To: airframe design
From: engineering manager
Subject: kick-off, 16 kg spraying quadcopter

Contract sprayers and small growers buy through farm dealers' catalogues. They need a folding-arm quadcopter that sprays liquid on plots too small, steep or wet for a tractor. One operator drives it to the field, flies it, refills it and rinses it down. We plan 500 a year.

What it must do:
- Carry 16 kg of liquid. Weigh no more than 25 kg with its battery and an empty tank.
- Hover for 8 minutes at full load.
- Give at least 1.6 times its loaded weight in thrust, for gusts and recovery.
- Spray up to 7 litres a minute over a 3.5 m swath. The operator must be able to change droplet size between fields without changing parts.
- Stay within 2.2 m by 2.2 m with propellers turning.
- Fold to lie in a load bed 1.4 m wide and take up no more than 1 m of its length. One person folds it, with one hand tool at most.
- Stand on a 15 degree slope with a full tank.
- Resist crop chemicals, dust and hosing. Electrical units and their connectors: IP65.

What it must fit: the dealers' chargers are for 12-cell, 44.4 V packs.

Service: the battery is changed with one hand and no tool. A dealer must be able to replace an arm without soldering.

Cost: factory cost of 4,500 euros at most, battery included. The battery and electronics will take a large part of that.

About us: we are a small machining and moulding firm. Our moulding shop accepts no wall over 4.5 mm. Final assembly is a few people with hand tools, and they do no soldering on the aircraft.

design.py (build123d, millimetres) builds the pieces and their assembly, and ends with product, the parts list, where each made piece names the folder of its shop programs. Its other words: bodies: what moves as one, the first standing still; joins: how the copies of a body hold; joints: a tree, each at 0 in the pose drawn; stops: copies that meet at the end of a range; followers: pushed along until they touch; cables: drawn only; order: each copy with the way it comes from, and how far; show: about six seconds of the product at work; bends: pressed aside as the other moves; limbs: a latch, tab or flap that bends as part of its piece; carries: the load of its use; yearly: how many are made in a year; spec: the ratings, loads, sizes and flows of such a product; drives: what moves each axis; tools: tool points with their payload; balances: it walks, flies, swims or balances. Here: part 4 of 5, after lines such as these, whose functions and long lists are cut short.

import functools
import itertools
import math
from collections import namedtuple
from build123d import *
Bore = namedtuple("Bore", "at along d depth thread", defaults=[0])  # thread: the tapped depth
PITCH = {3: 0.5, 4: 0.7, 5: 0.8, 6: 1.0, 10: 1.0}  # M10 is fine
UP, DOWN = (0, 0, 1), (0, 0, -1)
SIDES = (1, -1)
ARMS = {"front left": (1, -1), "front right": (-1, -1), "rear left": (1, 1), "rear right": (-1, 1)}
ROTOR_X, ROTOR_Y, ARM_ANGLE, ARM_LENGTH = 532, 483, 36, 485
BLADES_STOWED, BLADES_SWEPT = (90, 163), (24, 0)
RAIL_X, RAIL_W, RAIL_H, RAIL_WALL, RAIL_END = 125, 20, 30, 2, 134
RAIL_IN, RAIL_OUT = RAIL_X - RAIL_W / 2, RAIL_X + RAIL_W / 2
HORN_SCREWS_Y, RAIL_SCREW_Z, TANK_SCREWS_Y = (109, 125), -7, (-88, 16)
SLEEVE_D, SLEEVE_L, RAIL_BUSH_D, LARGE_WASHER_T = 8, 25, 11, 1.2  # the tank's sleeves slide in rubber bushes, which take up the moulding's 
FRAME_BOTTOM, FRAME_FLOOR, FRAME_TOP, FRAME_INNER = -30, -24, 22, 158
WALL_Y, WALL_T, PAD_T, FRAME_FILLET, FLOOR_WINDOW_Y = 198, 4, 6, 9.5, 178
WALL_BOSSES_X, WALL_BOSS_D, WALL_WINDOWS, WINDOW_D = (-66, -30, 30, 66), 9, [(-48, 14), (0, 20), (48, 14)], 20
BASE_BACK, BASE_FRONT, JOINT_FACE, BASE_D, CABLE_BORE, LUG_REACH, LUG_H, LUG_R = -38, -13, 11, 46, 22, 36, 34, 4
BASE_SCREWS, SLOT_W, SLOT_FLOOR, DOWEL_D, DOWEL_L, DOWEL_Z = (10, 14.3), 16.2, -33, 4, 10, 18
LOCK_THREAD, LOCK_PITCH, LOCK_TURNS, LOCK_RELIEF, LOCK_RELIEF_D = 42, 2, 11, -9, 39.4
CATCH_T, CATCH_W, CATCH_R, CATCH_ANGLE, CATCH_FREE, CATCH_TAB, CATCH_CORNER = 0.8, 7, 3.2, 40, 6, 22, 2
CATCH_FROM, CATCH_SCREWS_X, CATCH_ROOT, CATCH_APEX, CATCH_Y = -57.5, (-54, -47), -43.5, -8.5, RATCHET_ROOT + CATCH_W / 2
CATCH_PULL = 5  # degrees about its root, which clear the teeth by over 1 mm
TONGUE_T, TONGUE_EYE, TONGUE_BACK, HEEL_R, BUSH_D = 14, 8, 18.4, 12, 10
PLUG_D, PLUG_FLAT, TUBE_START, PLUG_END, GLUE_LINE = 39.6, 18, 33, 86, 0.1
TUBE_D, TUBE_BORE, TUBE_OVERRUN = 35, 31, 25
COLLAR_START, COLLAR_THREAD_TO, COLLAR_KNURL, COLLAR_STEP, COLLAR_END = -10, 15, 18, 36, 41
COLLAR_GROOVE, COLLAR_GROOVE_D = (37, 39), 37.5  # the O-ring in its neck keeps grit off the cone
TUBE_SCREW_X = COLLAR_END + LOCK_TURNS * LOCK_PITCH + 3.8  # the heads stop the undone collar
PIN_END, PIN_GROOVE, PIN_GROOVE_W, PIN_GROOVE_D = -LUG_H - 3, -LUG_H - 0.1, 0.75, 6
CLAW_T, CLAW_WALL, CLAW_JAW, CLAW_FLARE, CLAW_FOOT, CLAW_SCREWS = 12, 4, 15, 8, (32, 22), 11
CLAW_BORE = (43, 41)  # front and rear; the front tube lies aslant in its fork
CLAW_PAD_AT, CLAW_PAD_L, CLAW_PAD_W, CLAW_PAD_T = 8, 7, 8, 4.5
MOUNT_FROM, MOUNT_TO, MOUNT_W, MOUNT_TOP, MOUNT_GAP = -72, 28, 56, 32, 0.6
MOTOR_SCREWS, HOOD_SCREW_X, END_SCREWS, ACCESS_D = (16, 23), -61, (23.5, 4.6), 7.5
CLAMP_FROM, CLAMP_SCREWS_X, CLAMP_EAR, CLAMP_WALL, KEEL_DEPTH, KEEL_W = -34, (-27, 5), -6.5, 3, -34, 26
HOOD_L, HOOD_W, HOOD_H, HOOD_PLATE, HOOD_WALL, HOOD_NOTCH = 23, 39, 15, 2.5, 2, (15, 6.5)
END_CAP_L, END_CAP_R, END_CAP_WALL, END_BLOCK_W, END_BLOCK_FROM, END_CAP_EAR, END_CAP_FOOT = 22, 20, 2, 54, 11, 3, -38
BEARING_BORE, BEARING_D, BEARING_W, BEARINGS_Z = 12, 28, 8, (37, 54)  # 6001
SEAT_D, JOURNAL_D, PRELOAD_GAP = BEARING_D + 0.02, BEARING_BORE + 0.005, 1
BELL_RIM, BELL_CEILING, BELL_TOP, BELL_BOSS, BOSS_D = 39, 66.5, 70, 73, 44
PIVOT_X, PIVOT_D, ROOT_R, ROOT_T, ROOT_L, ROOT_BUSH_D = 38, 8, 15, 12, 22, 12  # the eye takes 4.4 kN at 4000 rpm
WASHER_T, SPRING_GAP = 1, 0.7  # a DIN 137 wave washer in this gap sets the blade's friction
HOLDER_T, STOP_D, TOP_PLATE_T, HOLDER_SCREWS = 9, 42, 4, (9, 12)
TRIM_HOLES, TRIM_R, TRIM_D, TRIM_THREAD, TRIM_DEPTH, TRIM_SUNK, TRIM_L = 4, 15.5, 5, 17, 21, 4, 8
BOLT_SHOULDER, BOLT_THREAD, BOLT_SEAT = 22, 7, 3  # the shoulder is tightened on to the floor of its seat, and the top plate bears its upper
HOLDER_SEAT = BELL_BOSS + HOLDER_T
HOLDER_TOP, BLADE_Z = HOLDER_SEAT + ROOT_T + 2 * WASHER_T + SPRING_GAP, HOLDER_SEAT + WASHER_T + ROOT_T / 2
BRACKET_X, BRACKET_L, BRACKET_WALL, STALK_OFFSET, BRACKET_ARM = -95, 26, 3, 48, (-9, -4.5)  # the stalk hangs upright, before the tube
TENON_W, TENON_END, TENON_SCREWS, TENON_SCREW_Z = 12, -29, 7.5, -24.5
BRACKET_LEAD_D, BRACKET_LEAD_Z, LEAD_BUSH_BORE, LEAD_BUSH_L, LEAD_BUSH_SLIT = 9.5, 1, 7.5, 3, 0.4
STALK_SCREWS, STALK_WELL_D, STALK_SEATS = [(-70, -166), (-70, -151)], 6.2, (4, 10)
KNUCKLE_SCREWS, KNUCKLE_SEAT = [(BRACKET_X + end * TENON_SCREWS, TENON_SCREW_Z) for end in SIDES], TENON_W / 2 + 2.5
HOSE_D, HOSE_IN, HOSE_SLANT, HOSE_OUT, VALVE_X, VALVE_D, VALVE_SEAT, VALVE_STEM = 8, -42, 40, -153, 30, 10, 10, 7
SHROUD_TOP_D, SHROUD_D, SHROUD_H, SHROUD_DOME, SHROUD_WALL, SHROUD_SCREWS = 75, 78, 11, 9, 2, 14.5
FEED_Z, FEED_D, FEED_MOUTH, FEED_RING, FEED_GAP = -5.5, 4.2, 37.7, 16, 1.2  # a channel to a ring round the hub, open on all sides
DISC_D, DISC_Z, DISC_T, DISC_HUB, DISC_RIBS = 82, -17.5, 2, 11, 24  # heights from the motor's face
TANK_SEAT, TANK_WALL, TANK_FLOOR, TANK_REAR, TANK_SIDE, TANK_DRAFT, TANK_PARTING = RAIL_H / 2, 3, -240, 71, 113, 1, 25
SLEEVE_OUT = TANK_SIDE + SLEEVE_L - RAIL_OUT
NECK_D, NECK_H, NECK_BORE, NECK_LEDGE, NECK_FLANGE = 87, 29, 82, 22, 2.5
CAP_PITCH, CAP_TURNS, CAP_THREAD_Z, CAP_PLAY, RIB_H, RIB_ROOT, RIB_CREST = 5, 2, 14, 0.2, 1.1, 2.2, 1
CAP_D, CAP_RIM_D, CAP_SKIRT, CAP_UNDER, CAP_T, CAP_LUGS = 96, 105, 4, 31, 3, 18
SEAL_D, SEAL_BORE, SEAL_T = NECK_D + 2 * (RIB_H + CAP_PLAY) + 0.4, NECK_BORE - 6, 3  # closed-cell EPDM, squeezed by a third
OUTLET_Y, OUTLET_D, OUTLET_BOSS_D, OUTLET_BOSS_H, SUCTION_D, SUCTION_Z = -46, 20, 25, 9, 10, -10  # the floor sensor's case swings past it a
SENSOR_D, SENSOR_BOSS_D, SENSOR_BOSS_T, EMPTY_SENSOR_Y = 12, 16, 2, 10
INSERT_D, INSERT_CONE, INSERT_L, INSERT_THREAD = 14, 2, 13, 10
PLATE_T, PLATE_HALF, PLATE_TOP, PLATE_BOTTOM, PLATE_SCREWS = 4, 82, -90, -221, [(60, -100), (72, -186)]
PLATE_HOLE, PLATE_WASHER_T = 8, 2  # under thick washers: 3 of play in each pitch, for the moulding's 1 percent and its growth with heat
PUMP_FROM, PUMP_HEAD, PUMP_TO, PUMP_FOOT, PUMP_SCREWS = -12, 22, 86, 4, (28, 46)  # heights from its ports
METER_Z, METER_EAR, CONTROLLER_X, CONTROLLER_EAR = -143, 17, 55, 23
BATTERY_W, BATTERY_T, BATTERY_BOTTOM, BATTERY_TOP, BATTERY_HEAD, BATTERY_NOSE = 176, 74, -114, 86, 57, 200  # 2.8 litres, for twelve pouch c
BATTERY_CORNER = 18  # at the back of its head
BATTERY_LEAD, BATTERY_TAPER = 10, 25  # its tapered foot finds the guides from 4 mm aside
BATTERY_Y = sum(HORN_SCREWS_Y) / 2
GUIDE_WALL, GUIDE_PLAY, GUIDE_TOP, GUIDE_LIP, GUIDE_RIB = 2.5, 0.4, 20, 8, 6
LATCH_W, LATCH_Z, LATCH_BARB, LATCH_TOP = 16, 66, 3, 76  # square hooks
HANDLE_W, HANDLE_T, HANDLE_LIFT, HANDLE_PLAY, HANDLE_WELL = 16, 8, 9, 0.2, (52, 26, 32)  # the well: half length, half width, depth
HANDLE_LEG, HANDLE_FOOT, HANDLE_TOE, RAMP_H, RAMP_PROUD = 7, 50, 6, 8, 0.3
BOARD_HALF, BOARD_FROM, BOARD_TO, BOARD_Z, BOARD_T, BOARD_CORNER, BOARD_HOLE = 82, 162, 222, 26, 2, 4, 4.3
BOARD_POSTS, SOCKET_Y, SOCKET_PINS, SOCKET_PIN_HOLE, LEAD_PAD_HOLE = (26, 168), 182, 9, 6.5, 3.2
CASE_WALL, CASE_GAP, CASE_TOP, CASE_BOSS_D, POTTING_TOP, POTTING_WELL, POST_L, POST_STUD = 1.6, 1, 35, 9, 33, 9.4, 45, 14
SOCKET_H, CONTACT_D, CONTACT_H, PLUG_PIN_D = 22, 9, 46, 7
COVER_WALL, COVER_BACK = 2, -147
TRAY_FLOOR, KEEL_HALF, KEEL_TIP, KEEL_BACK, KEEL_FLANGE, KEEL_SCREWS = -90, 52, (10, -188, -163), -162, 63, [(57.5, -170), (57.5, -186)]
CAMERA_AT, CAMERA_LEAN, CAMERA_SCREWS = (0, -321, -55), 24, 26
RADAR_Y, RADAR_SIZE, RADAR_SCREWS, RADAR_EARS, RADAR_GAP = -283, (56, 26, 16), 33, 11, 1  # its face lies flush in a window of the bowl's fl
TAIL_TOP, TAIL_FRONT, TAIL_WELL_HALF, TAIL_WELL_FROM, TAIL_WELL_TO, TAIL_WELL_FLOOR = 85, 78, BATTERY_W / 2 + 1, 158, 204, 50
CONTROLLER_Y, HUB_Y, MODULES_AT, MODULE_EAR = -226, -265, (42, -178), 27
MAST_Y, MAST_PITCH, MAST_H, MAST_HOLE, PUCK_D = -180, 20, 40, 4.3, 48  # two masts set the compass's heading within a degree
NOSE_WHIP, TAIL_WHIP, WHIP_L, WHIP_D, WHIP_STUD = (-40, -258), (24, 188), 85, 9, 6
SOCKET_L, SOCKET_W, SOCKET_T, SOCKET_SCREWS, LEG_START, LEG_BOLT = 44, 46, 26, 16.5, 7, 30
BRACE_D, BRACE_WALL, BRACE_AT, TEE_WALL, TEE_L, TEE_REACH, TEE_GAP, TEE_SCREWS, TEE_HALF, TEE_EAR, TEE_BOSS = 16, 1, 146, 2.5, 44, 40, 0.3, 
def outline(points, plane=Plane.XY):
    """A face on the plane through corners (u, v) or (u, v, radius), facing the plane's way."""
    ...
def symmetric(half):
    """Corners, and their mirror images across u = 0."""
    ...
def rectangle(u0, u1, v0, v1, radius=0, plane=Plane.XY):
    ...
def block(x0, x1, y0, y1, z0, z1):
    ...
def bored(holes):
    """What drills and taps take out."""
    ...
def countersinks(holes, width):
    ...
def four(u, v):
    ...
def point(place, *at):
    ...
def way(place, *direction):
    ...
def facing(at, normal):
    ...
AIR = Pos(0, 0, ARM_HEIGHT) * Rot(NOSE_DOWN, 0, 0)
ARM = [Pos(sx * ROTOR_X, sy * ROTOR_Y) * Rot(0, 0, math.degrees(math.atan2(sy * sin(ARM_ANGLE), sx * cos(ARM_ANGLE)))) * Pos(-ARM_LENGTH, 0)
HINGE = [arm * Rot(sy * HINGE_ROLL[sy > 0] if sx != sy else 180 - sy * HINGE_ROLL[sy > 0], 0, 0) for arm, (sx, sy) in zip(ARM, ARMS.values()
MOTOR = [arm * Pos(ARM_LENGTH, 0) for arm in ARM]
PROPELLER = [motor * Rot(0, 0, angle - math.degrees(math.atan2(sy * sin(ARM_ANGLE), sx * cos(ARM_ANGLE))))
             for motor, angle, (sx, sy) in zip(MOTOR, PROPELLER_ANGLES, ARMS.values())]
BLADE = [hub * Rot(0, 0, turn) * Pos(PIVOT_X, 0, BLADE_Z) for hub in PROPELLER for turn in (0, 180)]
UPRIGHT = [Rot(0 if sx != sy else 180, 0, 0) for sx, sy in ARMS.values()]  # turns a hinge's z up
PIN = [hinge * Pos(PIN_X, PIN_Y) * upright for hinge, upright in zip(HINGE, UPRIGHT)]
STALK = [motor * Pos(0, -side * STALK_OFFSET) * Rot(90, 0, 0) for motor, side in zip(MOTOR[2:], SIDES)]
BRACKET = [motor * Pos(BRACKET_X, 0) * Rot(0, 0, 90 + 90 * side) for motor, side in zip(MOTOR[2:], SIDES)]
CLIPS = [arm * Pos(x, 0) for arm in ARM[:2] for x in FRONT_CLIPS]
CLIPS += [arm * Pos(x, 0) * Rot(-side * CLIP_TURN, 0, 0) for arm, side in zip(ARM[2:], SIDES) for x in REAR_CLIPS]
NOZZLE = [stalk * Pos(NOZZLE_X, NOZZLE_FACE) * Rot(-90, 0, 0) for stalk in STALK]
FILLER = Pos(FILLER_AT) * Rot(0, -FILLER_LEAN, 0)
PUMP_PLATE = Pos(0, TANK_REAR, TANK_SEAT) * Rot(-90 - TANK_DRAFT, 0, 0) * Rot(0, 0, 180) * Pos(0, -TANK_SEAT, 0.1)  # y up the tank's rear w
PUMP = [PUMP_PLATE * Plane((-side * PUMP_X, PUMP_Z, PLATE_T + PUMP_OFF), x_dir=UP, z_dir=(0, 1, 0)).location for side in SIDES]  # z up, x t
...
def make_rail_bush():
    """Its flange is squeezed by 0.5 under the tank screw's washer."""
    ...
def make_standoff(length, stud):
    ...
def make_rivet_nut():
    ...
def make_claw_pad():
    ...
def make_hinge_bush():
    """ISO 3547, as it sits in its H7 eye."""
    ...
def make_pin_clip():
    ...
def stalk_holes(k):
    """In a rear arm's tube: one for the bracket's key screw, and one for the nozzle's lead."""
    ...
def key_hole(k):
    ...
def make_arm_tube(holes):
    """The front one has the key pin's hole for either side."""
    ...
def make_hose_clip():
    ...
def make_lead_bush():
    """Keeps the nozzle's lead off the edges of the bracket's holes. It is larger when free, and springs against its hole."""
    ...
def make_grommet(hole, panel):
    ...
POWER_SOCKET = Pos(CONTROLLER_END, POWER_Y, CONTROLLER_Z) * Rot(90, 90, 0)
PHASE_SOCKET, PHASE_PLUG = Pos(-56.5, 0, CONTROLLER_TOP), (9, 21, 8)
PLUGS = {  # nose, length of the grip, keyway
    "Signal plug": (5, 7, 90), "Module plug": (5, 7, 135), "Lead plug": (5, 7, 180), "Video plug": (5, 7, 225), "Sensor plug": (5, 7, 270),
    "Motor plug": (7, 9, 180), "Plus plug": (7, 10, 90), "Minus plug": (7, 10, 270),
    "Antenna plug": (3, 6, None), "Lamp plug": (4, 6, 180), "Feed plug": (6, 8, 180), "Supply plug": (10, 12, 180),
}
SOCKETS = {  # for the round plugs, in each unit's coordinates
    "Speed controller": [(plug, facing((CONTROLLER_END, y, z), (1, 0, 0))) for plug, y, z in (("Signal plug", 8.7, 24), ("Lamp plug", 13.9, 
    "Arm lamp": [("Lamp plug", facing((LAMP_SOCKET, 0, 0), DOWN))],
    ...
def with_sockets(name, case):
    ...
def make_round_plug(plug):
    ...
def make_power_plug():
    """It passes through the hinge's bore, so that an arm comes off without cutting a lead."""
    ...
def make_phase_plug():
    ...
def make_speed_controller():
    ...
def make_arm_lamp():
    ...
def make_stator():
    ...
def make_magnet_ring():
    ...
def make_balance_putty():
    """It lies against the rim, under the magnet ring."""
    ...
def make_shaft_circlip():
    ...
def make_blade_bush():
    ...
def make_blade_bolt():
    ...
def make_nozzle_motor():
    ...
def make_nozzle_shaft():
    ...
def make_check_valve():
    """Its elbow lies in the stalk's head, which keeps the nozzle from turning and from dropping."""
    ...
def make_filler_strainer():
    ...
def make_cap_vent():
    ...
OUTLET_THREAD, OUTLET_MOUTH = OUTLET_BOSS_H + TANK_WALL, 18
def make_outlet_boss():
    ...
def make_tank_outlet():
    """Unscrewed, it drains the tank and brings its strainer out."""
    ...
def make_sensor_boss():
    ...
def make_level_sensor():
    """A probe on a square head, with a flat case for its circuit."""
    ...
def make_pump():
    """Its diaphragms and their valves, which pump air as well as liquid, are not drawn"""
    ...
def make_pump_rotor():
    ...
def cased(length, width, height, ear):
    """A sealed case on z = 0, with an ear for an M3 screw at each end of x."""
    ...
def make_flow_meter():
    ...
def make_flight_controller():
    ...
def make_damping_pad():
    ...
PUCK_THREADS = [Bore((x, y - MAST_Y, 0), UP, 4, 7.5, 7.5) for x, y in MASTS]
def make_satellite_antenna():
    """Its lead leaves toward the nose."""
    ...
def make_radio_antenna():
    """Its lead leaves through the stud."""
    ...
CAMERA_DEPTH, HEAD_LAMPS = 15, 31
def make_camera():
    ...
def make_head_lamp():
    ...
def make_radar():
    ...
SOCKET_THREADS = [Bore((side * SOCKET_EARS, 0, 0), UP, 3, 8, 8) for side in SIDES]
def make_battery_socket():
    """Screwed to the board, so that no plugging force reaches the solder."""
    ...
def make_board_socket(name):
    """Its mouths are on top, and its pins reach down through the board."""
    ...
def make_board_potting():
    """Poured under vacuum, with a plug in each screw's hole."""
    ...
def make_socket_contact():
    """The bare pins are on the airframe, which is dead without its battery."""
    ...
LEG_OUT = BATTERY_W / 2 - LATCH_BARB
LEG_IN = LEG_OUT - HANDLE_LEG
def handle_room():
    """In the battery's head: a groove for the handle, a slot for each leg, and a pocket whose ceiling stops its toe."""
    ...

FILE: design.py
def make_battery_handle():
    """Its return springs, which are part of the battery, are not drawn"""
    ramp, toe, crest = LATCH_Z - 0.5, HANDLE_FOOT + HANDLE_TOE, BATTERY_W / 2 + RAMP_PROUD
    leg = [(LEG_IN, BATTERY_TOP), (LEG_OUT, BATTERY_TOP), (LEG_OUT, ramp), (crest, ramp - RAMP_H), (crest, HANDLE_FOOT + 2), (LEG_OUT + 2, HANDLE_FOOT),
           (LEG_IN - HANDLE_TOE, HANDLE_FOOT), (LEG_IN - HANDLE_TOE, toe), (LEG_IN, toe)]
    with BuildPart() as part:
        extrude(outline(leg, Plane.XZ.offset(-BATTERY_Y)), HANDLE_LEG / 2, both=True)
        mirror(about=Plane.YZ)
        extrude(rectangle(BATTERY_Y - HANDLE_W / 2, BATTERY_Y + HANDLE_W / 2, BATTERY_TOP - HANDLE_T, BATTERY_TOP, 2, Plane.YZ), LEG_OUT, both=True)
    return part.part


def make_battery():
    """Its contacts lie recessed in its head, and float to find the pins."""
    well_x, well_y, well_depth = HANDLE_WELL
    half, front, back = BATTERY_W / 2, BATTERY_Y - BATTERY_T / 2, BATTERY_Y + BATTERY_T / 2
    with BuildPart() as part:
        body = rectangle(-half, half, front, back, 5, Plane.XY.offset(BATTERY_BOTTOM + BATTERY_LEAD))
        extrude(body, BATTERY_HEAD - BATTERY_BOTTOM - BATTERY_LEAD)
        extrude(body, -BATTERY_LEAD, taper=BATTERY_TAPER)
        head = symmetric([(half, front, 5), (half, BATTERY_NOSE, BATTERY_CORNER)])
        extrude(outline(head, Plane.XY.offset(BATTERY_HEAD)), BATTERY_TOP - BATTERY_HEAD)
        fillet(part.faces().sort_by(Axis.Z)[-1].edges(), 2)
        contacts = [Bore((side * SOCKET_PINS, SOCKET_Y, BATTERY_HEAD), UP, PLUG_PIN_D, 20) for side in SIDES]
        add(bored(contacts) + countersinks(contacts, 1.5), mode=Mode.SUBTRACT)
        extrude(rectangle(-well_x, well_x, BATTERY_Y - well_y, BATTERY_Y + well_y, 8, Plane.XY.offset(BATTERY_TOP)), -well_depth, mode=Mode.SUBTRACT)
        add(block(-6, 6, front, BATTERY_Y, BATTERY_TOP - well_depth, BATTERY_TOP - well_depth + 3), mode=Mode.SUBTRACT)  # drains the well
        add(handle_room(), mode=Mode.SUBTRACT)
        add([block(*sorted((side * half, side * (half - LATCH_BARB))), BATTERY_Y - LATCH_W / 2 - 1, BATTERY_Y + LATCH_W / 2 + 1, LATCH_Z - 0.4, LATCH_TOP)
             for side in SIDES], mode=Mode.SUBTRACT)
        add([block(x - 3, x + 3, back - 2, back, -96, -60) for x in range(-66, 67, 12)], mode=Mode.SUBTRACT)  # vents; the membranes behind them are not drawn
    return part.part


# ---------------------------------------------------------------- Where every copy stands, in the airframe

HERE, FLIP = Location(), Rot(180, 0, 0)
END_CAP = [motor * Pos(MOUNT_TO, 0, 0) * Rot(90, 90, 0) for motor in MOTOR]
GUIDE = [Pos(side * (BATTERY_W / 2 + GUIDE_PLAY), BATTERY_Y, 0) * Rot(90, side * 90, 0) for side in SIDES]
ON_PLATE = PUMP_PLATE * Pos(0, 0, PLATE_T)
RADAR = Pos(0, RADAR_Y, TRAY_FLOOR + RADAR_EARS)


def on_rail(ys, z=RAIL_SCREW_Z, out=0):
    return [facing((side * (RAIL_OUT + out), y, z), (side, 0, 0)) for side in SIDES for y in ys]


def spots(places, points, z):
    return [place * Pos(x, y, z) for place in places for x, y in points]


PLACES = {
    "Front frame": [HERE], "Rear frame": [HERE], "Left rail": [Pos(RAIL_X, 0, 0)], "Right rail": [Pos(-RAIL_X, 0, 0)],
    "Front horn screw": on_rail([-y for y in HORN_SCREWS_Y]), "Rear horn screw": on_rail(HORN_SCREWS_Y),
    "Front claw": CLAW[:2], "Rear claw": CLAW[2:], "Claw nut": [place * facing((-1, 0, z), (1, 0, 0)) for place in CLAW for z in (-CLAW_SCREWS, CLAW_SCREWS)],
    "Claw screw": [place * facing(hole.at, (1, 0, 0)) for place in CLAW for hole in CLAW_HOLES],
    "Claw pad": [place * claw_mouth(k // 2) * Pos(CLAW_PAD_AT, side * CLAW_BORE[k // 2] / 2) * Rot(side * 90, 0, 0) for k, place in enumerate(CLAW) for side in SIDES],
    "Left hoop": HOOP[:1], "Right hoop": HOOP[1:], "Leg socket": LEG,
    "Socket screw": [Pos(point(leg, *hole.at)) * Pos(0, 0, FRAME_FLOOR - FRAME_BOTTOM) for leg in LEG for hole in SOCKET_HOLES[:2]],
    "Leg bolt": [leg * facing((0, -SOCKET_T / 2, LEG_BOLT), (0, -1, 0)) for leg in LEG], "Leg nut": [leg * facing((0, SOCKET_T / 2, LEG_BOLT), (0, 1, 0)) for leg in LEG],
    "Brace": [Pos(0, TEE[0].position.Y, TEE[0].position.Z)], "Tee left": TEE, "Tee right": TEE,
    "Tee screw": spots(TEE, TEE_BOLTS, TEE_EAR),
    "Hinge base": HINGE, "Base screw": [hinge * facing((BASE_BACK - PAD_T, y, z), (-1, 0, 0)) for hinge in HINGE for y, z in four(*BASE_SCREWS)],
    **{name: [hinge * Plane(hole.at, x_dir=UP, z_dir=(-1, 0, 0)).location * Pos(0, 0, -DOWEL_L / 2) for hinge in HINGE]
       for name, hole in zip(("Base dowel", "Diamond pin"), DOWEL_HOLES)},
    "Hinge pin": [pin * Pos(0, 0, LUG_H / 2) for pin in PIN], "Pin clip": [pin * Pos(0, 0, LUG_H / 2 + PIN_GROOVE - PIN_GROOVE_W + 0.02) * Rot(0, 0, 180) for pin in PIN],
    "Hinge bush": [pin * turn * Pos(0, 0, TONGUE_T / 2) for pin in PIN for turn in (HERE, FLIP)],
    "Lock catch": ARM, "Catch screw": [place * FLIP for place in spots(ARM, [(x, CATCH_Y) for x in CATCH_SCREWS_X], FRAME_BOTTOM - CATCH_T)],
    "Arm plug": HINGE, "Lock collar": ARM, "Collar seal": [hinge * facing((sum(COLLAR_GROOVE) / 2, 0, 0), (-1, 0, 0)) for hinge in HINGE],
    "Tube screw": [hinge * facing((TUBE_SCREW_X, side * TUBE_D / 2, 0), (0, side, 0)) for hinge in HINGE for side in SIDES],
    "Front arm tube": [HINGE[k] * UPRIGHT[k] for k in (0, 1)], "Rear left tube": [HINGE[2] * UPRIGHT[2]], "Rear right tube": [HINGE[3] * UPRIGHT[3]],
    "Hose clip": CLIPS,
    "Motor mount": MOTOR, "Mount clamp": MOTOR, "Motor screw": [place * FLIP for place in spots(MOTOR, four(*MOTOR_SCREWS), MOUNT_GAP)],
    "Clamp screw": [place * FLIP for place in spots(MOTOR, CLAMP_SCREWS, CLAMP_EAR)], "Key pin": [motor * Pos(KEY_HOLE.at) for motor in MOTOR],
    "Speed controller": MOTOR, "Controller hood": spots(MOTOR, [(HOOD_SCREW_X, 0)], MOUNT_TOP),
    "Hood screw": spots(MOTOR, [hole.at[:2] for hole in HOOD_HOLES], MOUNT_TOP + HOOD_PLATE),
    "End cap": END_CAP, "End cap screw": spots(END_CAP, [(side * END_SCREWS[0], END_SCREWS[1]) for side in SIDES], END_CAP_EAR),
    "Arm lamp": spots(END_CAP, [(0, 0)], END_CAP_L),
    "Stator carrier": MOTOR, "Stator": MOTOR, "Bearing outer ring": [motor * Pos(0, 0, z) for motor in MOTOR for z in BEARINGS_Z],
    "Bearing inner ring": [motor * Pos(0, 0, z) for motor in MOTOR for z in BEARINGS_Z], "Bearing spring": spots(MOTOR, [(0, 0)], BEARINGS_Z[1] - PRELOAD_GAP),
    "Motor bell": PROPELLER, "Magnet ring": PROPELLER, "Motor shaft": PROPELLER, "Balance putty": PROPELLER,
    "Trim screw": [place * FLIP for place in spots(PROPELLER, [(TRIM_R, 0)], BELL_BOSS + TRIM_SUNK)],
    "Shaft circlip": spots(PROPELLER, [(0, 0)], BEARINGS_Z[0] - 1),
    "Propeller holder": PROPELLER, "Holder plate": spots(PROPELLER, [(0, 0)], HOLDER_TOP),
    "Holder screw": spots(PROPELLER, four(*HOLDER_SCREWS), HOLDER_TOP + TOP_PLATE_T),
    "Blade CW": BLADE[:2] + BLADE[6:], "Blade CCW": BLADE[2:6], "Blade bolt": spots(BLADE, [(0, 0)], HOLDER_SEAT - BOLT_SEAT + BOLT_SHOULDER - BLADE_Z),
    "Blade washer": [blade * Pos(0, 0, z) for blade in BLADE for z in (-ROOT_T / 2 - WASHER_T, ROOT_T / 2)],
    "Blade core CW": BLADE[:2] + BLADE[6:], "Blade core CCW": BLADE[2:6], "Blade bush": BLADE, "Blade spring": spots(BLADE, [(0, 0)], ROOT_T / 2 + WASHER_T),
    "Lead bush": [place * facing(*mouth) for place in BRACKET
                  for mouth in (((0, BRACKET_R, BRACKET_LEAD_Z), (0, 1, 0)), ((0, STALK_OFFSET, BRACKET_ARM[1]), UP), ((0, STALK_OFFSET, TENON_END), DOWN))],
    "Stalk bracket": BRACKET, "Bracket screw": [place * Pos(hole.at) * FLIP for place in BRACKET for hole in BRACKET_EAR_HOLES],
    "Bracket key screw": [place * Pos(BRACKET_KEY.at) * FLIP for place in BRACKET],
    "Stalk cover": STALK, "Stalk base": STALK, "Stalk screw": spots(STALK, STALK_SCREWS, STALK_SEATS[0]),
    "Knuckle screw": [stalk * facing((x, y, side * KNUCKLE_SEAT), (0, 0, side)) for stalk in STALK for side in SIDES for x, y in KNUCKLE_SCREWS],
    "Nozzle motor": NOZZLE, "Nozzle shaft": NOZZLE, "Spray shroud": NOZZLE, "Spray disc": NOZZLE, "Check valve": spots(NOZZLE, [(VALVE_X, 0)], 0),
    "Shroud screw": [place * FLIP for place in spots(NOZZLE, [(0, side * SHROUD_SCREWS) for side in SIDES], -SHROUD_WALL)],
    "Disc screw": [place * FLIP for place in spots(NOZZLE, [(0, 0)], DISC_Z)], "Channel plug": [nozzle * facing((FEED_MOUTH, 0, FEED_Z), (1, 0, 0)) for nozzle in NOZZLE],
    "Tank": [HERE], "Tank insert": TANK_INSERTS, "Rail bush": on_rail(TANK_SCREWS_Y), "Rail sleeve": on_rail(TANK_SCREWS_Y, out=SLEEVE_OUT),
    "Rail washer": on_rail(TANK_SCREWS_Y, out=SLEEVE_OUT), "Tank screw": on_rail(TANK_SCREWS_Y, out=SLEEVE_OUT + LARGE_WASHER_T),
    "Outlet boss": [OUTLET_BOSS], "Tank outlet": [OUTLET], "Sensor boss": SENSORS, "Level sensor": spots(SENSORS, [(0, 0)], SENSOR_BOSS_T),
    "Filler neck": [FILLER], "Filler strainer": [FILLER * Pos(0, 0, NECK_LEDGE)], "Tank cap": [FILLER], "Cap seal": [FILLER * Pos(0, 0, CAP_UNDER - SEAL_T)],
    "Cap vent": [FILLER * Pos(0, 0, CAP_UNDER + CAP_T + 1.5)],
    "Pump plate": [PUMP_PLATE],
    **{name: spots([ON_PLATE], [(side * x, y) for side in SIDES for x, y in PLATE_SCREWS], z) for name, z in (("Plate washer", 0), ("Plate screw", PLATE_WASHER_T))},
    "Pump": PUMP, "Pump rotor": PUMP, "Pump screw": spots([ON_PLATE], PUMP_SCREW_AT, PUMP_FOOT),
    "Flow meter": [ON_PLATE * Pos(0, METER_Z) * Rot(0, 0, 90)], "Spray controller": [ON_PLATE * Pos(CONTROLLER_X, METER_Z) * Rot(0, 0, 90)],
    "Meter screw": spots([ON_PLATE], METER_EARS + CONTROLLER_EARS, 3),
    "Battery guide": GUIDE, "Guide screw": [place * FLIP for place in spots(GUIDE, GUIDE_BOSSES, GUIDE_REACH - 3)], "Battery": [HERE], "Battery handle": [HERE],
    "Distribution board": [Pos(0, 0, BOARD_Z)], "Battery socket": [Pos(0, SOCKET_Y, BOARD_TOP)],
    "Socket contact": [Pos(side * SOCKET_PINS, SOCKET_Y, BOARD_TOP) for side in SIDES],
    "Connector screw": [place * FLIP for place in spots([HERE], SOCKET_EAR_AT, BOARD_Z)], "Socket seal": [Pos(0, SOCKET_Y, TAIL_WELL_FLOOR)],
    "Board case": [HERE], "Board potting": [HERE], **{name: [Pos(x, y, BOARD_Z) * Rot(0, 180, 0) for x, y in places] for name, places in SOCKETS_AT.items()},
    "Board post": spots([HERE], BOARD_SCREWS[4:], FRAME_FLOOR), "Board screw": spots([HERE], BOARD_SCREWS[1:3], BOARD_TOP),
    "Tail post": spots([HERE], TAIL_SCREWS, BOARD_TOP), "Tail cover": [HERE], "Tail screw": spots([HERE], TAIL_SCREWS, TAIL_WELL_FLOOR),
    "Deck": [Pos(0, 0, FRAME_TOP)], "Deck screw": spots([HERE], [(x, -WALL_Y) for x in WALL_BOSSES_X], DECK_TOP),
    "Damping pad": [Pos(0, CONTROLLER_Y, DECK_TOP)], "Flight controller": [Pos(0, CONTROLLER_Y, DECK_TOP + 3)], "CAN hub": [Pos(0, HUB_Y, DECK_TOP)],
    "Power module": [Pos(*MODULES_AT, DECK_TOP)], "Receiver": [Pos(-MODULES_AT[0], MODULES_AT[1], DECK_TOP)], "Module screw": spots([HERE], MODULE_EARS, DECK_TOP + 3),
    **{name: [place * FLIP for place in spots([HERE], MASTS, z)] for name, z in (("Antenna mast", DECK_TOP + MAST_H), ("Mast screw", FRAME_TOP))},
    "Satellite antenna": [Pos(0, MAST_Y, DECK_TOP + MAST_H)], "Radio antenna": [Pos(*NOSE_WHIP, FRAME_TOP) * FLIP, Pos(*TAIL_WHIP, FRAME_BOTTOM) * FLIP],
    "Nose tray": [HERE], "Tray screw": [Pos(side * x, y, FRAME_BOTTOM - 2.5) * FLIP for side in SIDES for x, y in KEEL_SCREWS],
    "Cover insert": [Pos(at) for at in NOSE_WELLS[:4]],
    "Camera": [CAMERA], "Head lamp": spots([CAMERA], [(side * HEAD_LAMPS, 0) for side in SIDES], CAMERA_DEPTH - 4),
    "Camera screw": [place * FLIP for place in spots([CAMERA], [(side * CAMERA_SCREWS, 0) for side in SIDES], -COVER_WALL)],
    "Radar": [RADAR], "Radar screw": spots([RADAR], [(side * RADAR_SCREWS, 0) for side in SIDES], 3),
    "Nose cover": [HERE], "Cover screw": [Pos(x, y, z + COVER_WALL) for x, y, z in NOSE_WELLS],
    "Power plug": [motor * POWER_SOCKET for motor in MOTOR], "Phase plug": [motor * PHASE_SOCKET for motor in MOTOR],
    "Side grommet": [facing((x, -WALL_Y, 0), (0, 1, 0)) for x, _ in WALL_WINDOWS[::2]], "Middle grommet": [facing((0, -WALL_Y, 0), (0, 1, 0))],
    "Floor grommet": [Pos(0, FLOOR_WINDOW_Y, (FRAME_FLOOR + FRAME_BOTTOM) / 2)],
}
PLUGGED = {plug: [(f"{unit}-{k + 1}", place * socket) for unit, sockets in SOCKETS.items() for k, place in enumerate(PLACES[unit])
                  for fits, socket in sockets if fits == plug] for plug in PLUGS}
PLACES |= {plug: [place for _, place in copies] for plug, copies in PLUGGED.items()}
# Black stainless steel. Each machine screw goes in with thread locker, which is not drawn
SCREWS = {
    "Front horn screw": "ISO7380 M5x16", "Rear horn screw": "ISO7380 M5x10", "Claw screw": "ISO7380 M4x16", "Socket screw": "ISO4762 M5x14",
    "Leg bolt": "ISO7380 M5x35", "Tee screw": "TAPPING 2.9x13",
    "Base screw": "ISO4762 M5x16", "Motor screw": "ISO4762 M4x40", "Clamp screw": "ISO4762 M4x16", "Hood screw": "ISO4762 M3x8", "End cap screw": "ISO4762 M3x8",
    "Holder screw": "ISO7380 M4x35", "Tube screw": "ISO7380 M4x6", "Catch screw": "ISO7380 M3x6", "Connector screw": "ISO7380 M3x8",
    "Bracket screw": "ISO4762 M4x12", "Bracket key screw": "ISO7380 M4x6", "Knuckle screw": "ISO4762 M3x8",
    "Stalk screw": "TAPPING 2.9x13", "Shroud screw": "ISO7380 M3x8", "Disc screw": "ISO7380 M3x8", "Tank screw": "ISO7380 M5x35", "Plate screw": "ISO7380 M5x14",
    "Pump screw": "ISO4762 M4x8",
    "Meter screw": "ISO4762 M3x6", "Guide screw": "ISO4762 M5x12", "Board screw": "ISO7380 M4x16", "Tail screw": "ISO7380 M4x8", "Deck screw": "ISO7380 M4x12",
    "Module screw": "ISO4762 M3x6", "Mast screw": "ISO7380 M4x12",
    "Tray screw": "ISO4762 M4x8", "Camera screw": "ISO4762 M3x8", "Radar screw": "TAPPING 2.9x9.5", "Cover screw": "ISO4762 M3x8",
}


def placed(name, shape=None):
    """Every copy of a piece; a screw is drawn from its standard."""
    shape = shape or make_screw(SCREWS[name])
    return [AIR * place * shape for place in PLACES[name]]


if __name__ == "__main__":
    assembly = Compound(children=[
        *placed("Front frame", make_front_frame()),  # Front frame
        *placed("Rear frame", make_rear_frame()),  # Rear frame
        *placed("Left rail", make_left_rail()),  # Left rail
        *placed("Right rail", make_right_rail()),  # Right rail
        *placed("Front horn screw"),  # Front horn screw
        *placed("Rear horn screw"),  # Rear horn screw
        *placed("Front claw", make_front_claw()),  # Front claw

        *placed("Rear claw", make_rear_claw()),  # Rear claw
        *placed("Claw nut", make_rivet_nut()),  # Claw nut
        *placed("Claw pad", make_claw_pad()),  # Claw pad
        *placed("Claw screw"),  # Claw screw
        *placed("Left hoop", make_left_hoop()),  # Left hoop
        *placed("Right hoop", make_right_hoop()),  # Right hoop
        *placed("Leg socket", make_leg_socket()),  # Leg socket
        *placed("Socket screw"),  # Socket screw
        *placed("Leg bolt"),  # Leg bolt
        *placed("Leg nut", make_lock_nut(5)),  # Leg nut
        *placed("Brace", make_brace()),  # Brace
        *placed("Tee left", make_tee_left()),  # Tee left
        *placed("Tee right", make_tee_right()),  # Tee right
        *placed("Tee screw"),  # Tee screw
        *placed("Hinge base", make_hinge_base()),  # Hinge base
        *placed("Base screw"),  # Base screw
        *placed("Base dowel", make_dowel()),  # Base dowel
        *placed("Diamond pin", make_diamond_pin()),  # Diamond pin
        *placed("Hinge pin", make_hinge_pin()),  # Hinge pin
        *placed("Pin clip", make_pin_clip()),  # Pin clip
        *placed("Hinge bush", make_hinge_bush()),  # Hinge bush
        *placed("Arm plug", make_arm_plug()),  # Arm plug
        *placed("Lock collar", make_lock_collar()),  # Lock collar
        *placed("Collar seal", make_o_ring(TUBE_D, 1.5)),  # Collar seal
        *placed("Lock catch", make_lock_catch()),  # Lock catch
        *placed("Catch screw"),  # Catch screw
        *placed("Tube screw"),  # Tube screw
        *placed("Front arm tube", make_arm_tube([key_hole(0), key_hole(1)])),  # Front arm tube
        *placed("Rear left tube", make_arm_tube([key_hole(2), *stalk_holes(0)])),  # Rear left tube
        *placed("Rear right tube", make_arm_tube([key_hole(3), *stalk_holes(1)])),  # Rear right tube
        *placed("Hose clip", make_hose_clip()),  # Hose clip
        *placed("Motor mount", make_motor_mount()),  # Motor mount
        *placed("Key pin", make_key_pin()),  # Key pin
        *placed("Mount clamp", make_mount_clamp()),  # Mount clamp
        *placed("Motor screw"),  # Motor screw
        *placed("Clamp screw"),  # Clamp screw
        *placed("Speed controller", make_speed_controller()),  # Speed controller
        *placed("Controller hood", make_controller_hood()),  # Controller hood
        *placed("Hood screw"),  # Hood screw
        *placed("End cap", make_end_cap()),  # End cap
        *placed("End cap screw"),  # End cap screw
        *placed("Arm lamp", make_arm_lamp()),  # Arm lamp
        *placed("Stator carrier", make_stator_carrier()),  # Stator carrier
        *placed("Stator", make_stator()),  # Stator
        *placed("Bearing outer ring", make_ring(17.7, BEARING_D, BEARING_W)),  # Bearing outer ring
        *placed("Bearing inner ring", make_ring(BEARING_BORE, 17.1, BEARING_W)),  # Bearing inner ring
        *placed("Bearing spring", make_spring_washer(22.5, 27.5, 0.4, PRELOAD_GAP)),  # Bearing spring
        *placed("Motor bell", make_motor_bell()),  # Motor bell
        *placed("Magnet ring", make_magnet_ring()),  # Magnet ring
        *placed("Balance putty", make_balance_putty()),  # Balance putty
        *placed("Motor shaft", make_motor_shaft()),  # Motor shaft
        *placed("Shaft circlip", make_shaft_circlip()),  # Shaft circlip
        *placed("Propeller holder", make_propeller_holder()),  # Propeller holder
        *placed("Trim screw", make_set_screw(TRIM_D, TRIM_L)),  # Trim screw
        *placed("Holder plate", make_holder_plate()),  # Holder plate
        *placed("Holder screw"),  # Holder screw
        *placed("Blade CW", make_blade_cw()),  # Blade CW
        *placed("Blade CCW", make_blade_ccw()),  # Blade CCW
        *placed("Blade core CW", make_blade_core_cw()),  # Blade core CW
        *placed("Blade core CCW", make_blade_core_ccw()),  # Blade core CCW
        *placed("Blade bush", make_blade_bush()),  # Blade bush
        *placed("Blade bolt", make_blade_bolt()),  # Blade bolt
        *placed("Blade washer", make_ring(PIVOT_D + 0.2, 24, WASHER_T)),  # Blade washer
        *placed("Blade spring", make_ring(8.4, 16, 0.5)),  # Blade spring
        *placed("Stalk bracket", make_stalk_bracket()),  # Stalk bracket
        *placed("Lead bush", make_lead_bush()),  # Lead bush
        *placed("Bracket screw"),  # Bracket screw
        *placed("Bracket key screw"),  # Bracket key screw
        *placed("Knuckle screw"),  # Knuckle screw
        *placed("Stalk cover", make_stalk_cover()),  # Stalk cover
        *placed("Stalk base", make_stalk_base()),  # Stalk base
        *placed("Stalk screw"),  # Stalk screw
        *placed("Nozzle motor", make_nozzle_motor()),  # Nozzle motor
        *placed("Nozzle shaft", make_nozzle_shaft()),  # Nozzle shaft
        *placed("Spray shroud", make_spray_shroud()),  # Spray shroud
        *placed("Channel plug", make_set_screw(5, 4)),  # Channel plug
        *placed("Spray disc", make_spray_disc()),  # Spray disc
        *placed("Check valve", make_check_valve()),  # Check valve
        *placed("Shroud screw"),  # Shroud screw
        *placed("Disc screw"),  # Disc screw
        *placed("Tank", make_tank()),  # Tank
        *placed("Tank insert", make_tank_insert()),  # Tank insert
        *placed("Rail bush", make_rail_bush()),  # Rail bush
        *placed("Rail sleeve", make_ring(5.3, SLEEVE_D, SLEEVE_L, -SLEEVE_L)),  # Rail sleeve
        *placed("Rail washer", make_ring(5.3, 15, LARGE_WASHER_T)),  # Rail washer
        *placed("Tank screw"),  # Tank screw
        *placed("Outlet boss", make_outlet_boss()),  # Outlet boss
        *placed("Tank outlet", make_tank_outlet()),  # Tank outlet
        *placed("Sensor boss", make_sensor_boss()),  # Sensor boss
        *placed("Level sensor", make_level_sensor()),  # Level sensor
        *placed("Filler neck", make_filler_neck()),  # Filler neck
        *placed("Filler strainer", make_filler_strainer()),  # Filler strainer
        *placed("Tank cap", make_tank_cap()),  # Tank cap
        *placed("Cap seal", make_cap_seal()),  # Cap seal
        *placed("Cap vent", make_cap_vent()),  # Cap vent
        *placed("Pump plate", make_pump_plate()),  # Pump plate
        *placed("Plate washer", make_ring(5.3, 15, PLATE_WASHER_T)),  # Plate washer
        *placed("Plate screw"),  # Plate screw
        *placed("Pump", make_pump()),  # Pump
        *placed("Pump rotor", make_pump_rotor()),  # Pump rotor
        *placed("Pump screw"),  # Pump screw
        *placed("Flow meter", make_flow_meter()),  # Flow meter
        *placed("Spray controller", with_sockets("Spray controller", cased(38, 48, 20, CONTROLLER_EAR))),  # Spray controller
        *placed("Meter screw"),  # Meter screw
        *placed("Battery guide", make_battery_guide()),  # Battery guide
        *placed("Guide screw"),  # Guide screw
        *placed("Battery", make_battery()),  # Battery
        *placed("Battery handle", make_battery_handle()),  # Battery handle
        *placed("Distribution board", make_distribution_board()),  # Distribution board
        *placed("Battery socket", make_battery_socket()),  # Battery socket
        *placed("Socket contact", make_socket_contact()),  # Socket contact
        *placed("Connector screw"),  # Connector screw
        *placed("Socket seal", make_socket_seal()),  # Socket seal
        *placed("Arm socket", make_board_socket("Arm socket")),  # Arm socket
        *placed("Feed socket", make_board_socket("Feed socket")),  # Feed socket
        *placed("Supply socket", make_board_socket("Supply socket")),  # Supply socket
        *placed("Board case", make_board_case()),  # Board case
        *placed("Board potting", make_board_potting()),  # Board potting
        *placed("Board post", make_standoff(POST_L, 6)),  # Board post
        *placed("Board screw"),  # Board screw
        *placed("Tail post", make_standoff(TAIL_WELL_FLOOR - COVER_WALL - BOARD_TOP, POST_STUD)),  # Tail post
        *placed("Tail cover", make_tail_cover()),  # Tail cover
        *placed("Tail screw"),  # Tail screw
        *placed("Deck", make_deck()),  # Deck
        *placed("Deck screw"),  # Deck screw
        *placed("Damping pad", make_damping_pad()),  # Damping pad
        *placed("Flight controller", make_flight_controller()),  # Flight controller
        *placed("CAN hub", with_sockets("CAN hub", cased(46, 26, 14, MODULE_EAR))),  # CAN hub
        *placed("Power module", with_sockets("Power module", cased(46, 26, 18, MODULE_EAR))),  # Power module
        *placed("Receiver", with_sockets("Receiver", cased(44, 24, 13, MODULE_EAR))),  # Receiver
        *placed("Module screw"),  # Module screw
        *placed("Antenna mast", make_standoff(MAST_H, 6)),  # Antenna mast
        *placed("Mast screw"),  # Mast screw
        *placed("Satellite antenna", make_satellite_antenna()),  # Satellite antenna
        *placed("Radio antenna", make_radio_antenna()),  # Radio antenna
        *placed("Power plug", make_power_plug()),  # Power plug
        *placed("Phase plug", make_phase_plug()),  # Phase plug
        *placed("Signal plug", make_round_plug("Signal plug")),  # Signal plug
        *placed("Lead plug", make_round_plug("Lead plug")),  # Lead plug
        *placed("Module plug", make_round_plug("Module plug")),  # Module plug
        *placed("Video plug", make_round_plug("Video plug")),  # Video plug
        *placed("Sensor plug", make_round_plug("Sensor plug")),  # Sensor plug
        *placed("Antenna plug", make_round_plug("Antenna plug")),  # Antenna plug
        *placed("Lamp plug", make_round_plug("Lamp plug")),  # Lamp plug
        *placed("Motor plug", make_round_plug("Motor plug")),  # Motor plug
        *placed("Plus plug", make_round_plug("Plus plug")),  # Plus plug
        *placed("Minus plug", make_round_plug("Minus plug")),  # Minus plug
        *placed("Feed plug", make_round_plug("Feed plug")),  # Feed plug
        *placed("Supply plug", make_round_plug("Supply plug")),  # Supply plug
        *placed("Side grommet", make_grommet(WALL_WINDOWS[0][1], WALL_T)),  # Side grommet
        *placed("Middle grommet", make_grommet(WALL_WINDOWS[1][1], WALL_T)),  # Middle grommet
        *placed("Floor grommet", make_grommet(WINDOW_D, FRAME_FLOOR - FRAME_BOTTOM)),  # Floor grommet
        *placed("Nose tray", make_nose_tray()),  # Nose tray
        *placed("Tray screw"),  # Tray screw
        *placed("Cover insert", make_ring(3, 4, 4, -4)),  # Cover insert
        *placed("Camera", make_camera()),  # Camera
        *placed("Head lamp", make_head_lamp()),  # Head lamp
        *placed("Camera screw"),  # Camera screw
        *placed("Radar", make_radar()),  # Radar
        *placed("Radar screw"),  # Radar screw
        *placed("Nose cover", make_nose_cover()),  # Nose cover
        *placed("Cover screw"),  # Cover screw
    ])

# ---------------------------------------------------------------- Pieces

BLACK, ANODISED, GREY, SLATE, DARK = "#1c1c1e plastic", "#242426 anodised", "#b4b5b7 plastic", "#747578 plastic", "#4a4b4e plastic"
BLACK_STAINLESS = "#2a2a2c stainless steel"
ALUMINIUM, PROFILE, SHEET, NYLON = "aluminium 6061-T6", "aluminium 6063-T6", "aluminium 5052-H32", "PA6-GF30"


def thread(male, d, pitch, start, end):
    return {"male": male, "d": d, "pitch": pitch, "from": list(start), "to": list(end)}


def tapped(holes):
    return [thread(False, h.d, PITCH[h.d], h.at, Vector(h.at) + Vector(h.along) * h.thread) for h in holes if h.thread]


def standoff_threads(length, stud):
    return [thread(True, 4, PITCH[4], (0, 0, 0), (0, 0, -stud)), thread(False, 4, PITCH[4], (0, 0, length), (0, 0, length - 12))]


MADE = {
    "Front frame": (ALUMINIUM, ANODISED), "Rear frame": (ALUMINIUM, ANODISED), "Left rail": (ALUMINIUM, ANODISED), "Right rail": (ALUMINIUM, ANODISED),
    "Front claw": (NYLON, BLACK), "Rear claw": (NYLON, BLACK),
    "Left hoop": (ALUMINIUM, ANODISED), "Right hoop": (ALUMINIUM, ANODISED), "Leg socket": (PROFILE, ANODISED), "Brace": (ALUMINIUM, ANODISED),
    "Tee left": (NYLON, BLACK), "Tee right": (NYLON, BLACK),
    "Hinge base": (ALUMINIUM, ANODISED), "Arm plug": (ALUMINIUM, ANODISED), "Lock collar": (ALUMINIUM, ANODISED),
    "Hinge pin": ("stainless steel 303", "stainless steel"), "Lock catch": ("stainless spring steel 301", "stainless steel"),
    "Motor mount": (PROFILE, ANODISED), "Mount clamp": (PROFILE, ANODISED), "Controller hood": (NYLON, BLACK), "End cap": (NYLON, BLACK),
    "Stator carrier": (ALUMINIUM, ANODISED), "Motor bell": (ALUMINIUM, ANODISED), "Motor shaft": ("stainless steel 303", "stainless steel"),
    "Propeller holder": (ALUMINIUM, ANODISED), "Holder plate": (SHEET, ANODISED),
    **{name: (NYLON, "#3a3a3c plastic") for name in ("Blade CW", "Blade CCW", "Blade core CW", "Blade core CCW")},
    "Stalk bracket": (ALUMINIUM, ANODISED), "Stalk cover": (NYLON, BLACK), "Stalk base": (NYLON, BLACK),
    "Spray shroud": ("acetal (POM)", BLACK), "Spray disc": ("acetal (POM)", BLACK),
    "Tank": ("HDPE", "#ececee plastic"), "Filler neck": ("HDPE", BLACK), "Tank cap": ("PP", BLACK), "Cap seal": ("foam", "black rubber"),
    "Pump plate": (SHEET, ANODISED),
    "Battery guide": (NYLON, GREY), "Distribution board": ("FR4", "green plastic"), "Board case": (NYLON, BLACK),
    "Socket seal": ("foam", "black rubber"), "Deck": (SHEET, ANODISED),
    "Tail cover": ("PC-ABS", GREY), "Nose tray": (NYLON, SLATE), "Nose cover": ("PC-ABS", GREY),
}
OUTRUNNER = "frameless outrunner motor 8416, 120 KV, 44.4 V 3200 W, windings and joints sealed in resin to IP65"
NOZZLE_MOTOR, PUMP_UNIT = "sealed brushless nozzle motor 44.4 V 130 W, 10000 rpm", "self-priming diaphragm pump with sealed brushless motor, 44.4 V 50 W, 4 l/min at 2 bar"
CAMERA_UNIT, SOCKET_UNIT = "sealed FPV camera with two LED lamps, 12 V 8 W", "two-pole battery connector for a board, 7 mm pins, 350 A peak"
SMALL_PLUGS = {"Signal plug": "key A, motor signal", "Module plug": "key B, 12 V and 5 V supply 3 A", "Lead plug": "key C, 12 V 3 A and data",
               "Video plug": "key D, video", "Sensor plug": "key E, 5 V and data"}
BATTERY_UNIT = "cased lithium polymer battery 12S 44.4 V 22 Ah with protection, thermistor, soft-start output switch, vents behind membranes that stop dust and water but pass gas, recessed floating contacts and sprung release handle"
ARM_TUBE = f"carbon fibre tube 35 x 31 with an insulating glass ply inside, cut to {ARM_LENGTH + TUBE_OVERRUN - TUBE_START} and drilled"
BOUGHT = {  # name: what is bought, material, finish, grams
    "Claw nut": ("blind rivet nut M4, flat head, sheet 0.5-3, stainless", "stainless steel", "stainless steel", 1.4),
    "Claw pad": ("rubber pad 7 x 8 x 4.5, 50 Shore A", "rubber EPDM", "black rubber", 0.3),
    "Hinge bush": ("flanged composite bush 8 x 10 x 7.5, flange 15", "steel with bronze and PTFE lining", "tin-plated steel", 2.3),
    "Front arm tube": (ARM_TUBE, "carbon fibre", "#2b2b2d plastic", 153),
    "Rear left tube": (ARM_TUBE + " for the left nozzle", "carbon fibre", "#2b2b2d plastic", 153),
    "Rear right tube": (ARM_TUBE + " for the right nozzle", "carbon fibre", "#2b2b2d plastic", 153),
    "Key pin": ("round-head grooved pin ISO 8746 4 x 5, stainless", "stainless steel", "stainless steel", 1),
    "Diamond pin": ("diamond locating pin 4 x 10, shank m6, head f7, stainless", "stainless steel", "stainless steel", 0.8),
    "Hose clip": ("cable tie clip for 35 mm tube and 8 mm hose", "PA6", BLACK, 1),
    "Speed controller": ("potted brushless speed controller 12S 100 A", "epoxy", BLACK, 90),
    "Arm lamp": ("sealed LED navigation lamp 35 mm, 5 V 1 W", "PC", DARK, 10),
    "Stator": (OUTRUNNER, "electrical steel and copper", "copper", 480), "Magnet ring": (OUTRUNNER, "steel and NdFeB", "steel", 140),
    "Balance putty": ("epoxy balancing putty, as much as each bell needs", "epoxy", "#3060a0 plastic", 0.3),
    "Shaft circlip": ("circlip DIN 471 12 x 1, stainless", "stainless spring steel 301", "stainless steel", 0.5),
    "Bearing spring": ("bowed spring washer for a 28 mm bearing, 22.5 x 27.5 x 0.4, 2.5 high when free", "stainless spring steel 301", "stainless steel", 0.6),
    "Blade bolt": ("low-head shoulder screw 8 x 22, M6 x 7 with locking patch, A4-80", "stainless steel", BLACK_STAINLESS, 12),
    "Blade washer": ("nylon friction washer 8.2 x 24 x 1", "PA6", BLACK, 0.5),
    "Blade bush": ("knurled bronze sleeve for moulding in, bore 8, 12 across, 12 long", "phosphor bronze", "bronze", 5),
    "Nozzle motor": (NOZZLE_MOTOR, "aluminium", ANODISED, 125), "Nozzle shaft": (NOZZLE_MOTOR, "stainless steel", "stainless steel", 8),
    "Check valve": ("anti-drip check valve 0.15 bar, sealed M10 x 1 stem and swivel push-in elbow for 8 mm hose", "acetal", DARK, 8),
    "Tank insert": ("blind spin-weld tank insert, 14 x 13 with a countersunk head, round a stainless M5 nut", "HDPE", "white plastic", 4.5),
    "Outlet boss": ("spin-weld tank boss M20 x 1.5", "HDPE", "white plastic", 4), "Sensor boss": ("spin-weld tank boss M12 x 1", "HDPE", "white plastic", 2),
    "Tank outlet": ("screw-in tank outlet M20 x 1.5 with seal, strainer and swivel push-in tee for 10 mm hose", "PP", BLACK, 12),
    "Level sensor": ("capacitive liquid level sensor M12 x 1 with seal, 5 V", "PP", BLACK, 10),
    "Filler strainer": ("filler strainer basket 82 mm", "PP", "white plastic", 18), "Cap vent": ("snap-in tank breather valve, 12 mm", "rubber EPDM", "black rubber", 2),
    "Pump": (PUMP_UNIT, "PPS", BLACK, 250), "Pump rotor": (PUMP_UNIT, "steel and NdFeB", "steel", 70),
    "Flow meter": ("two-channel flow meter, 8 mm hose, 5 V", "PP", BLACK, 70),
    "Spray controller": ("potted spray controller, four motor outputs, 44.4 V 10 A", "epoxy", BLACK, 70),
    "Battery": (BATTERY_UNIT, "PC-ABS", SLATE, 6060), "Battery handle": (BATTERY_UNIT, NYLON, SLATE, 40),
    "Battery socket": (SOCKET_UNIT, "PA6", BLACK, 13), "Socket contact": (SOCKET_UNIT, "brass", "gold", 20),
    "Rail bush": ("flanged rubber bush 8 x 11 x 20, flange 15 x 3.5, 60 Shore A", "rubber EPDM", "black rubber", 1.6),
    "Rail washer": ("large washer ISO 7093 M5, stainless", "stainless steel", BLACK_STAINLESS, 1.5),
    "Plate washer": ("thick washer DIN 7349 M5, stainless", "stainless steel", BLACK_STAINLESS, 2.5),
    "Rail sleeve": ("spacer sleeve 5.3 x 8 x 25", "aluminium", "aluminium", 1.9),
    "Board potting": ("clear two-part polyurethane potting resin", "polyurethane", "clear", 70),
    "Arm socket": ("sealed socket for a board, for two keyed latching single-pole plugs, 4.5 mm contacts, 90 A peak", "brass and PA6", BLACK, 5),
    "Feed socket": ("sealed keyed two-pole socket for a board, 6 mm, 60 V 5 A", "brass and PA6", BLACK, 1),
    "Supply socket": ("sealed keyed two-pole socket for a board, 10 mm, 60 V 16 A", "brass and PA6", BLACK, 2.5),
    "Board post": (f"male-female hexagon standoff M4 x {POST_L} + 6", "aluminium", "aluminium", 5),
    "Tail post": (f"male-female hexagon standoff M4 x 20 + {POST_STUD}", "aluminium", "aluminium", 2.3),
    "Antenna mast": ("male-female hexagon standoff M4 x 40 + 6", "aluminium", "aluminium", 4.4),
    "Damping pad": ("self-adhesive damping pad 60 x 40 x 3", "foam", "black rubber", 2),
    "Flight controller": ("sealed flight controller with inertial sensors and barometer, 5 V 4 W", "aluminium", ANODISED, 87),
    "CAN hub": ("sealed CAN hub, 12 V", "PC-ABS", BLACK, 30),
    "Power module": ("sealed power module 44.4 V to 12 V and 5 V, 40 W", "aluminium", ANODISED, 45),
    "Receiver": ("sealed radio and video link 2.4 GHz with two antenna sockets, 12 V 3 W", "PC-ABS", BLACK, 30),
    "Radio antenna": ("sealed sleeve dipole antenna 2.4 GHz, 85 mm, M6 stud, with coaxial lead", "TPU and brass", BLACK, 9),
    "Satellite antenna": ("satellite receiver with compass, 5 V 1 W", "PC-ABS", BLACK, 40), "Radar": ("sealed height radar 24 GHz, 12 V 2 W", "PC-ABS", BLACK, 45),
    "Power plug": ("XT90 plug with potted sheath and face seal, 90 A", "PA6", BLACK, 5),
    **{name: (f"sealed latching plug, 5 mm, {use}, moulded on its lead", "PA6", BLACK, 0.6) for name, use in SMALL_PLUGS.items()},
    **{name: (f"sealed latching single-pole plug, 7 mm, key {key}, 4.5 mm contact, 90 A peak, moulded on its lead", "PA6", finish, 2)
       for name, key, finish in (("Plus plug", "A", "red plastic"), ("Minus plug", "E", BLACK))},
    "Antenna plug": ("sealed snap-on coaxial plug, 3 mm, 50 ohm, moulded on its lead", "PA6", BLACK, 0.4),
    "Lamp plug": ("sealed keyed latching two-pole plug, 4 mm, 5 V 1 A, moulded on its lead", "PA6", BLACK, 0.3),
    "Feed plug": ("sealed keyed latching two-pole plug, 6 mm, 60 V 5 A, moulded on its lead", "PA6", BLACK, 1),
    "Phase plug": ("sealed keyed three-pole angled plug, 4 mm contacts, 90 A peak, moulded on the motor's leads", "PA6", BLACK, 7),
    "Motor plug": ("sealed keyed latching three-pole plug, 7 mm, 60 V 5 A, moulded on its lead", "PA6", BLACK, 1.5),
    "Supply plug": ("sealed keyed latching two-pole plug, 10 mm, 60 V 16 A, moulded on its lead", "PA6", BLACK, 4),
    "Lead bush": ("slit nylon cable bush 9.5 x 7.5 x 3, sprung, 10 across when free", "PA6", BLACK, 0.09),
    "Side grommet": ("open grommet for a 14 mm hole in a 4 mm panel", "rubber EPDM", "black rubber", 0.9),
    "Middle grommet": ("open grommet for a 20 mm hole in a 4 mm panel", "rubber EPDM", "black rubber", 1.3),
    "Floor grommet": ("open grommet for a 20 mm hole in a 6 mm panel", "rubber EPDM", "black rubber", 1.5),
    "Camera": (CAMERA_UNIT, "aluminium", BLACK, 70), "Head lamp": (CAMERA_UNIT, "PC", "#d8d8d8 plastic", 1),
}
STANDARD = {**SCREWS, "Leg nut": "ISO7040 M5", "Pin clip": "DIN6799 6", "Cover insert": "INSERT M3x4", "Bearing outer ring": "BEARING 6001",
            "Bearing inner ring": "BEARING 6001", "Base dowel": "ISO2338 4x10", "Channel plug": "ISO4026 M5x4", "Collar seal": "ORING 35x1.5",
            "Blade spring": "DIN137 M8", "Trim screw": f"ISO4026 M{TRIM_D}x{TRIM_L}"}
THREADS = {
    "Hinge base": [thread(True, LOCK_THREAD, LOCK_PITCH, (JOINT_FACE, 0, 0), (LOCK_RELIEF, 0, 0))],
    "Lock collar": [thread(False, LOCK_THREAD, LOCK_PITCH, (COLLAR_START, 0, 0), (COLLAR_THREAD_TO, 0, 0))],
    "Claw nut": [thread(False, 4, PITCH[4], (0, 0, -5.5), (0, 0, -10))], "Tank insert": tapped([Bore((0, 0, 0), DOWN, 5, INSERT_THREAD, INSERT_THREAD)]),
    "Check valve": [thread(True, VALVE_D, PITCH[VALVE_D], (0, 0, VALVE_SEAT), (0, 0, VALVE_SEAT - VALVE_STEM))],
    "Outlet boss": [thread(False, OUTLET_D, 1.5, (0, 0, -OUTLET_BOSS_H), (0, 0, TANK_WALL))], "Tank outlet": [thread(True, OUTLET_D, 1.5, (0, 0, 0), (0, 0, OUTLET_THREAD))],
    "Battery socket": tapped(SOCKET_THREADS),
    "Sensor boss": [thread(False, SENSOR_D, 1, (0, 0, SENSOR_BOSS_T), (0, 0, -7))], "Level sensor": [thread(True, SENSOR_D, 1, (0, 0, 0), (0, 0, -10))],
    "Blade bolt": [thread(True, 6, PITCH[6], (0, 0, -BOLT_SHOULDER), (0, 0, -BOLT_SHOULDER - BOLT_THREAD))],
    "Nozzle motor": tapped([Bore((0, side * SHROUD_SCREWS, 0), UP, 3, 7, 7) for side in SIDES]), "Nozzle shaft": tapped([Bore((0, 0, DISC_Z + DISC_T), UP, 3, 8, 8)]),
    "Camera": tapped([Bore((side * CAMERA_SCREWS, 0, 0), UP, 3, 8, 8) for side in SIDES]), "Satellite antenna": tapped(PUCK_THREADS),
    "Radio antenna": [thread(True, WHIP_STUD, PITCH[WHIP_STUD], (0, 0, 0), (0, 0, -WHIP_STUD))],
    "Board post": standoff_threads(POST_L, 6), "Tail post": standoff_threads(TAIL_WELL_FLOOR - COVER_WALL - BOARD_TOP, POST_STUD),
    "Antenna mast": standoff_threads(MAST_H, 6),
}
pieces = {name: {"folder": name.lower().replace(" ", "_"), "material": material, "finish": finish} for name, (material, finish) in MADE.items()}
pieces |= {name: dict(zip(("bought", "material", "finish", "grams"), row)) for name, row in BOUGHT.items()}
pieces |= {name: {"bought": standard, "material": "stainless steel", "finish": BLACK_STAINLESS} for name, standard in STANDARD.items()}
pieces["Cover insert"] |= {"material": "brass", "finish": "brass"}
pieces["Collar seal"] |= {"material": "rubber EPDM", "finish": "black rubber"}
pieces["Bearing spring"]["flexible"] = pieces["Lock catch"]["flexible"] = True
for name, threads in THREADS.items():
    pieces[name]["threads"] = threads


def share(k, parts, *names):
    """The k-th of so many equal shares of each piece's copies."""
    return [f"{name}-{i + 1}" for name in names for n in [len(PLACES[name]) // parts] for i in range(k * n, k * n + n)]


def every(*names):
    return share(0, 1, *names)


def plugs_in(*units):
    return [copy for plug in PLUGS for copy, (unit, _) in zip(every(plug), PLUGGED[plug]) if unit in units]


def place_of(copy):
    name, _, number = copy.rpartition("-")
    return PLACES[name][int(number) - 1]


def world(place, *at):
    return [round(v, 3) for v in point(AIR * place, *at)]


def toward(place, *direction):
    return [round(v, 6) for v in way(AIR * place, *direction)]


# ---------------------------------------------------------------- Bodies, joins and joints

NAMES = list(ARMS)
TUBES = every("Front arm tube", "Rear left tube", "Rear right tube")
CLAWS = every("Front claw", "Rear claw")
BLADES = every("Blade CW")[:2] + every("Blade CCW") + every("Blade CW")[2:]
CORES = [copy.replace("Blade", "Blade core") for copy in BLADES]
SPIN = (-1, 1, 1, -1)  # diagonal rotors turn the same way
ON_ARM = ("Arm plug", "Hinge bush", "Tube screw", "Hose clip", "Motor mount", "Key pin", "Mount clamp", "Motor screw", "Clamp screw", "Speed controller",
          "Controller hood", "Power plug", "Phase plug", "Hood screw", "End cap", "End cap screw", "Arm lamp",
          "Stator carrier", "Stator", "Bearing outer ring", "Bearing spring")
ON_ROTOR = ("Motor bell", "Magnet ring", "Motor shaft", "Bearing inner ring", "Shaft circlip", "Propeller holder", "Holder plate", "Holder screw",
            "Blade bolt", "Blade washer", "Blade spring", "Balance putty", "Trim screw")
ON_STALK = ("Stalk bracket", "Lead bush", "Bracket screw", "Bracket key screw", "Knuckle screw", "Stalk cover", "Stalk base", "Stalk screw",
            "Nozzle motor", "Spray shroud", "Channel plug", "Shroud screw", "Check valve")


def joint(name, on, moves, place, axis=UP, kind="hinge", **more):
    return {"name": name, "type": kind, "on": on, "moves": moves, "at": world(place, 0, 0, 0), "axis": toward(place, *axis), **more}


def stowed(k):
    """What comes before an arm folds: its catch is pulled, its collar is undone, and its blades are laid side by side."""
    sx, sy = ARMS[NAMES[k]]
    hub = way(MOTOR[k].inverse() * PROPELLER[k], 1, 0, 0)
    to_go = (sx * sy * BLADES_STOWED[sy > 0] - math.degrees(math.atan2(hub.Y, hub.X)) + 180) % 360 - 180
    hand, swept = math.copysign(1, to_go), sx * sy * BLADES_SWEPT[sy > 0]
    moves = {"catch": CATCH_PULL, "lock": 360 * LOCK_TURNS, "rotor": round(to_go - 90 * hand), "blade 1": swept + 84 * hand, "blade 2": swept - 84 * hand}
    return {f"{NAMES[k]} {name}": value for name, value in moves.items()}


bodies = {"frame": every("Front frame"), "cap": every("Tank cap", "Cap seal", "Cap vent"), "battery handle": every("Battery handle")}
joints = [joint("cap", "frame", "cap", FILLER, kind="screw", pitch=CAP_PITCH, range=[0, 360 * CAP_TURNS], comes_out=True),
          joint("battery handle", "frame", "battery handle", Pos(0, BATTERY_Y, BATTERY_TOP), kind="slide", range=[0, HANDLE_LIFT], holds_by="hand")]
stops, drives = [{"joint": "battery handle", "at": at, "between": ["Battery handle-1", "Battery-1"]} for at in (0, HANDLE_LIFT)], []
limbs = [{"name": f"{side} hook", "of": guide, "box": [[-LATCH_W, GUIDE_TOP + 0.5, -LATCH_BARB - 1], [LATCH_W, LATCH_TOP + 1, GUIDE_WALL + 1]],
          "at": world(place_of(guide), 0, GUIDE_TOP, GUIDE_WALL / 2), "axis": toward(place_of(guide), 1, 0, 0), "range": [0, 5]}
         for side, guide in zip(("left", "right"), every("Battery guide"))]
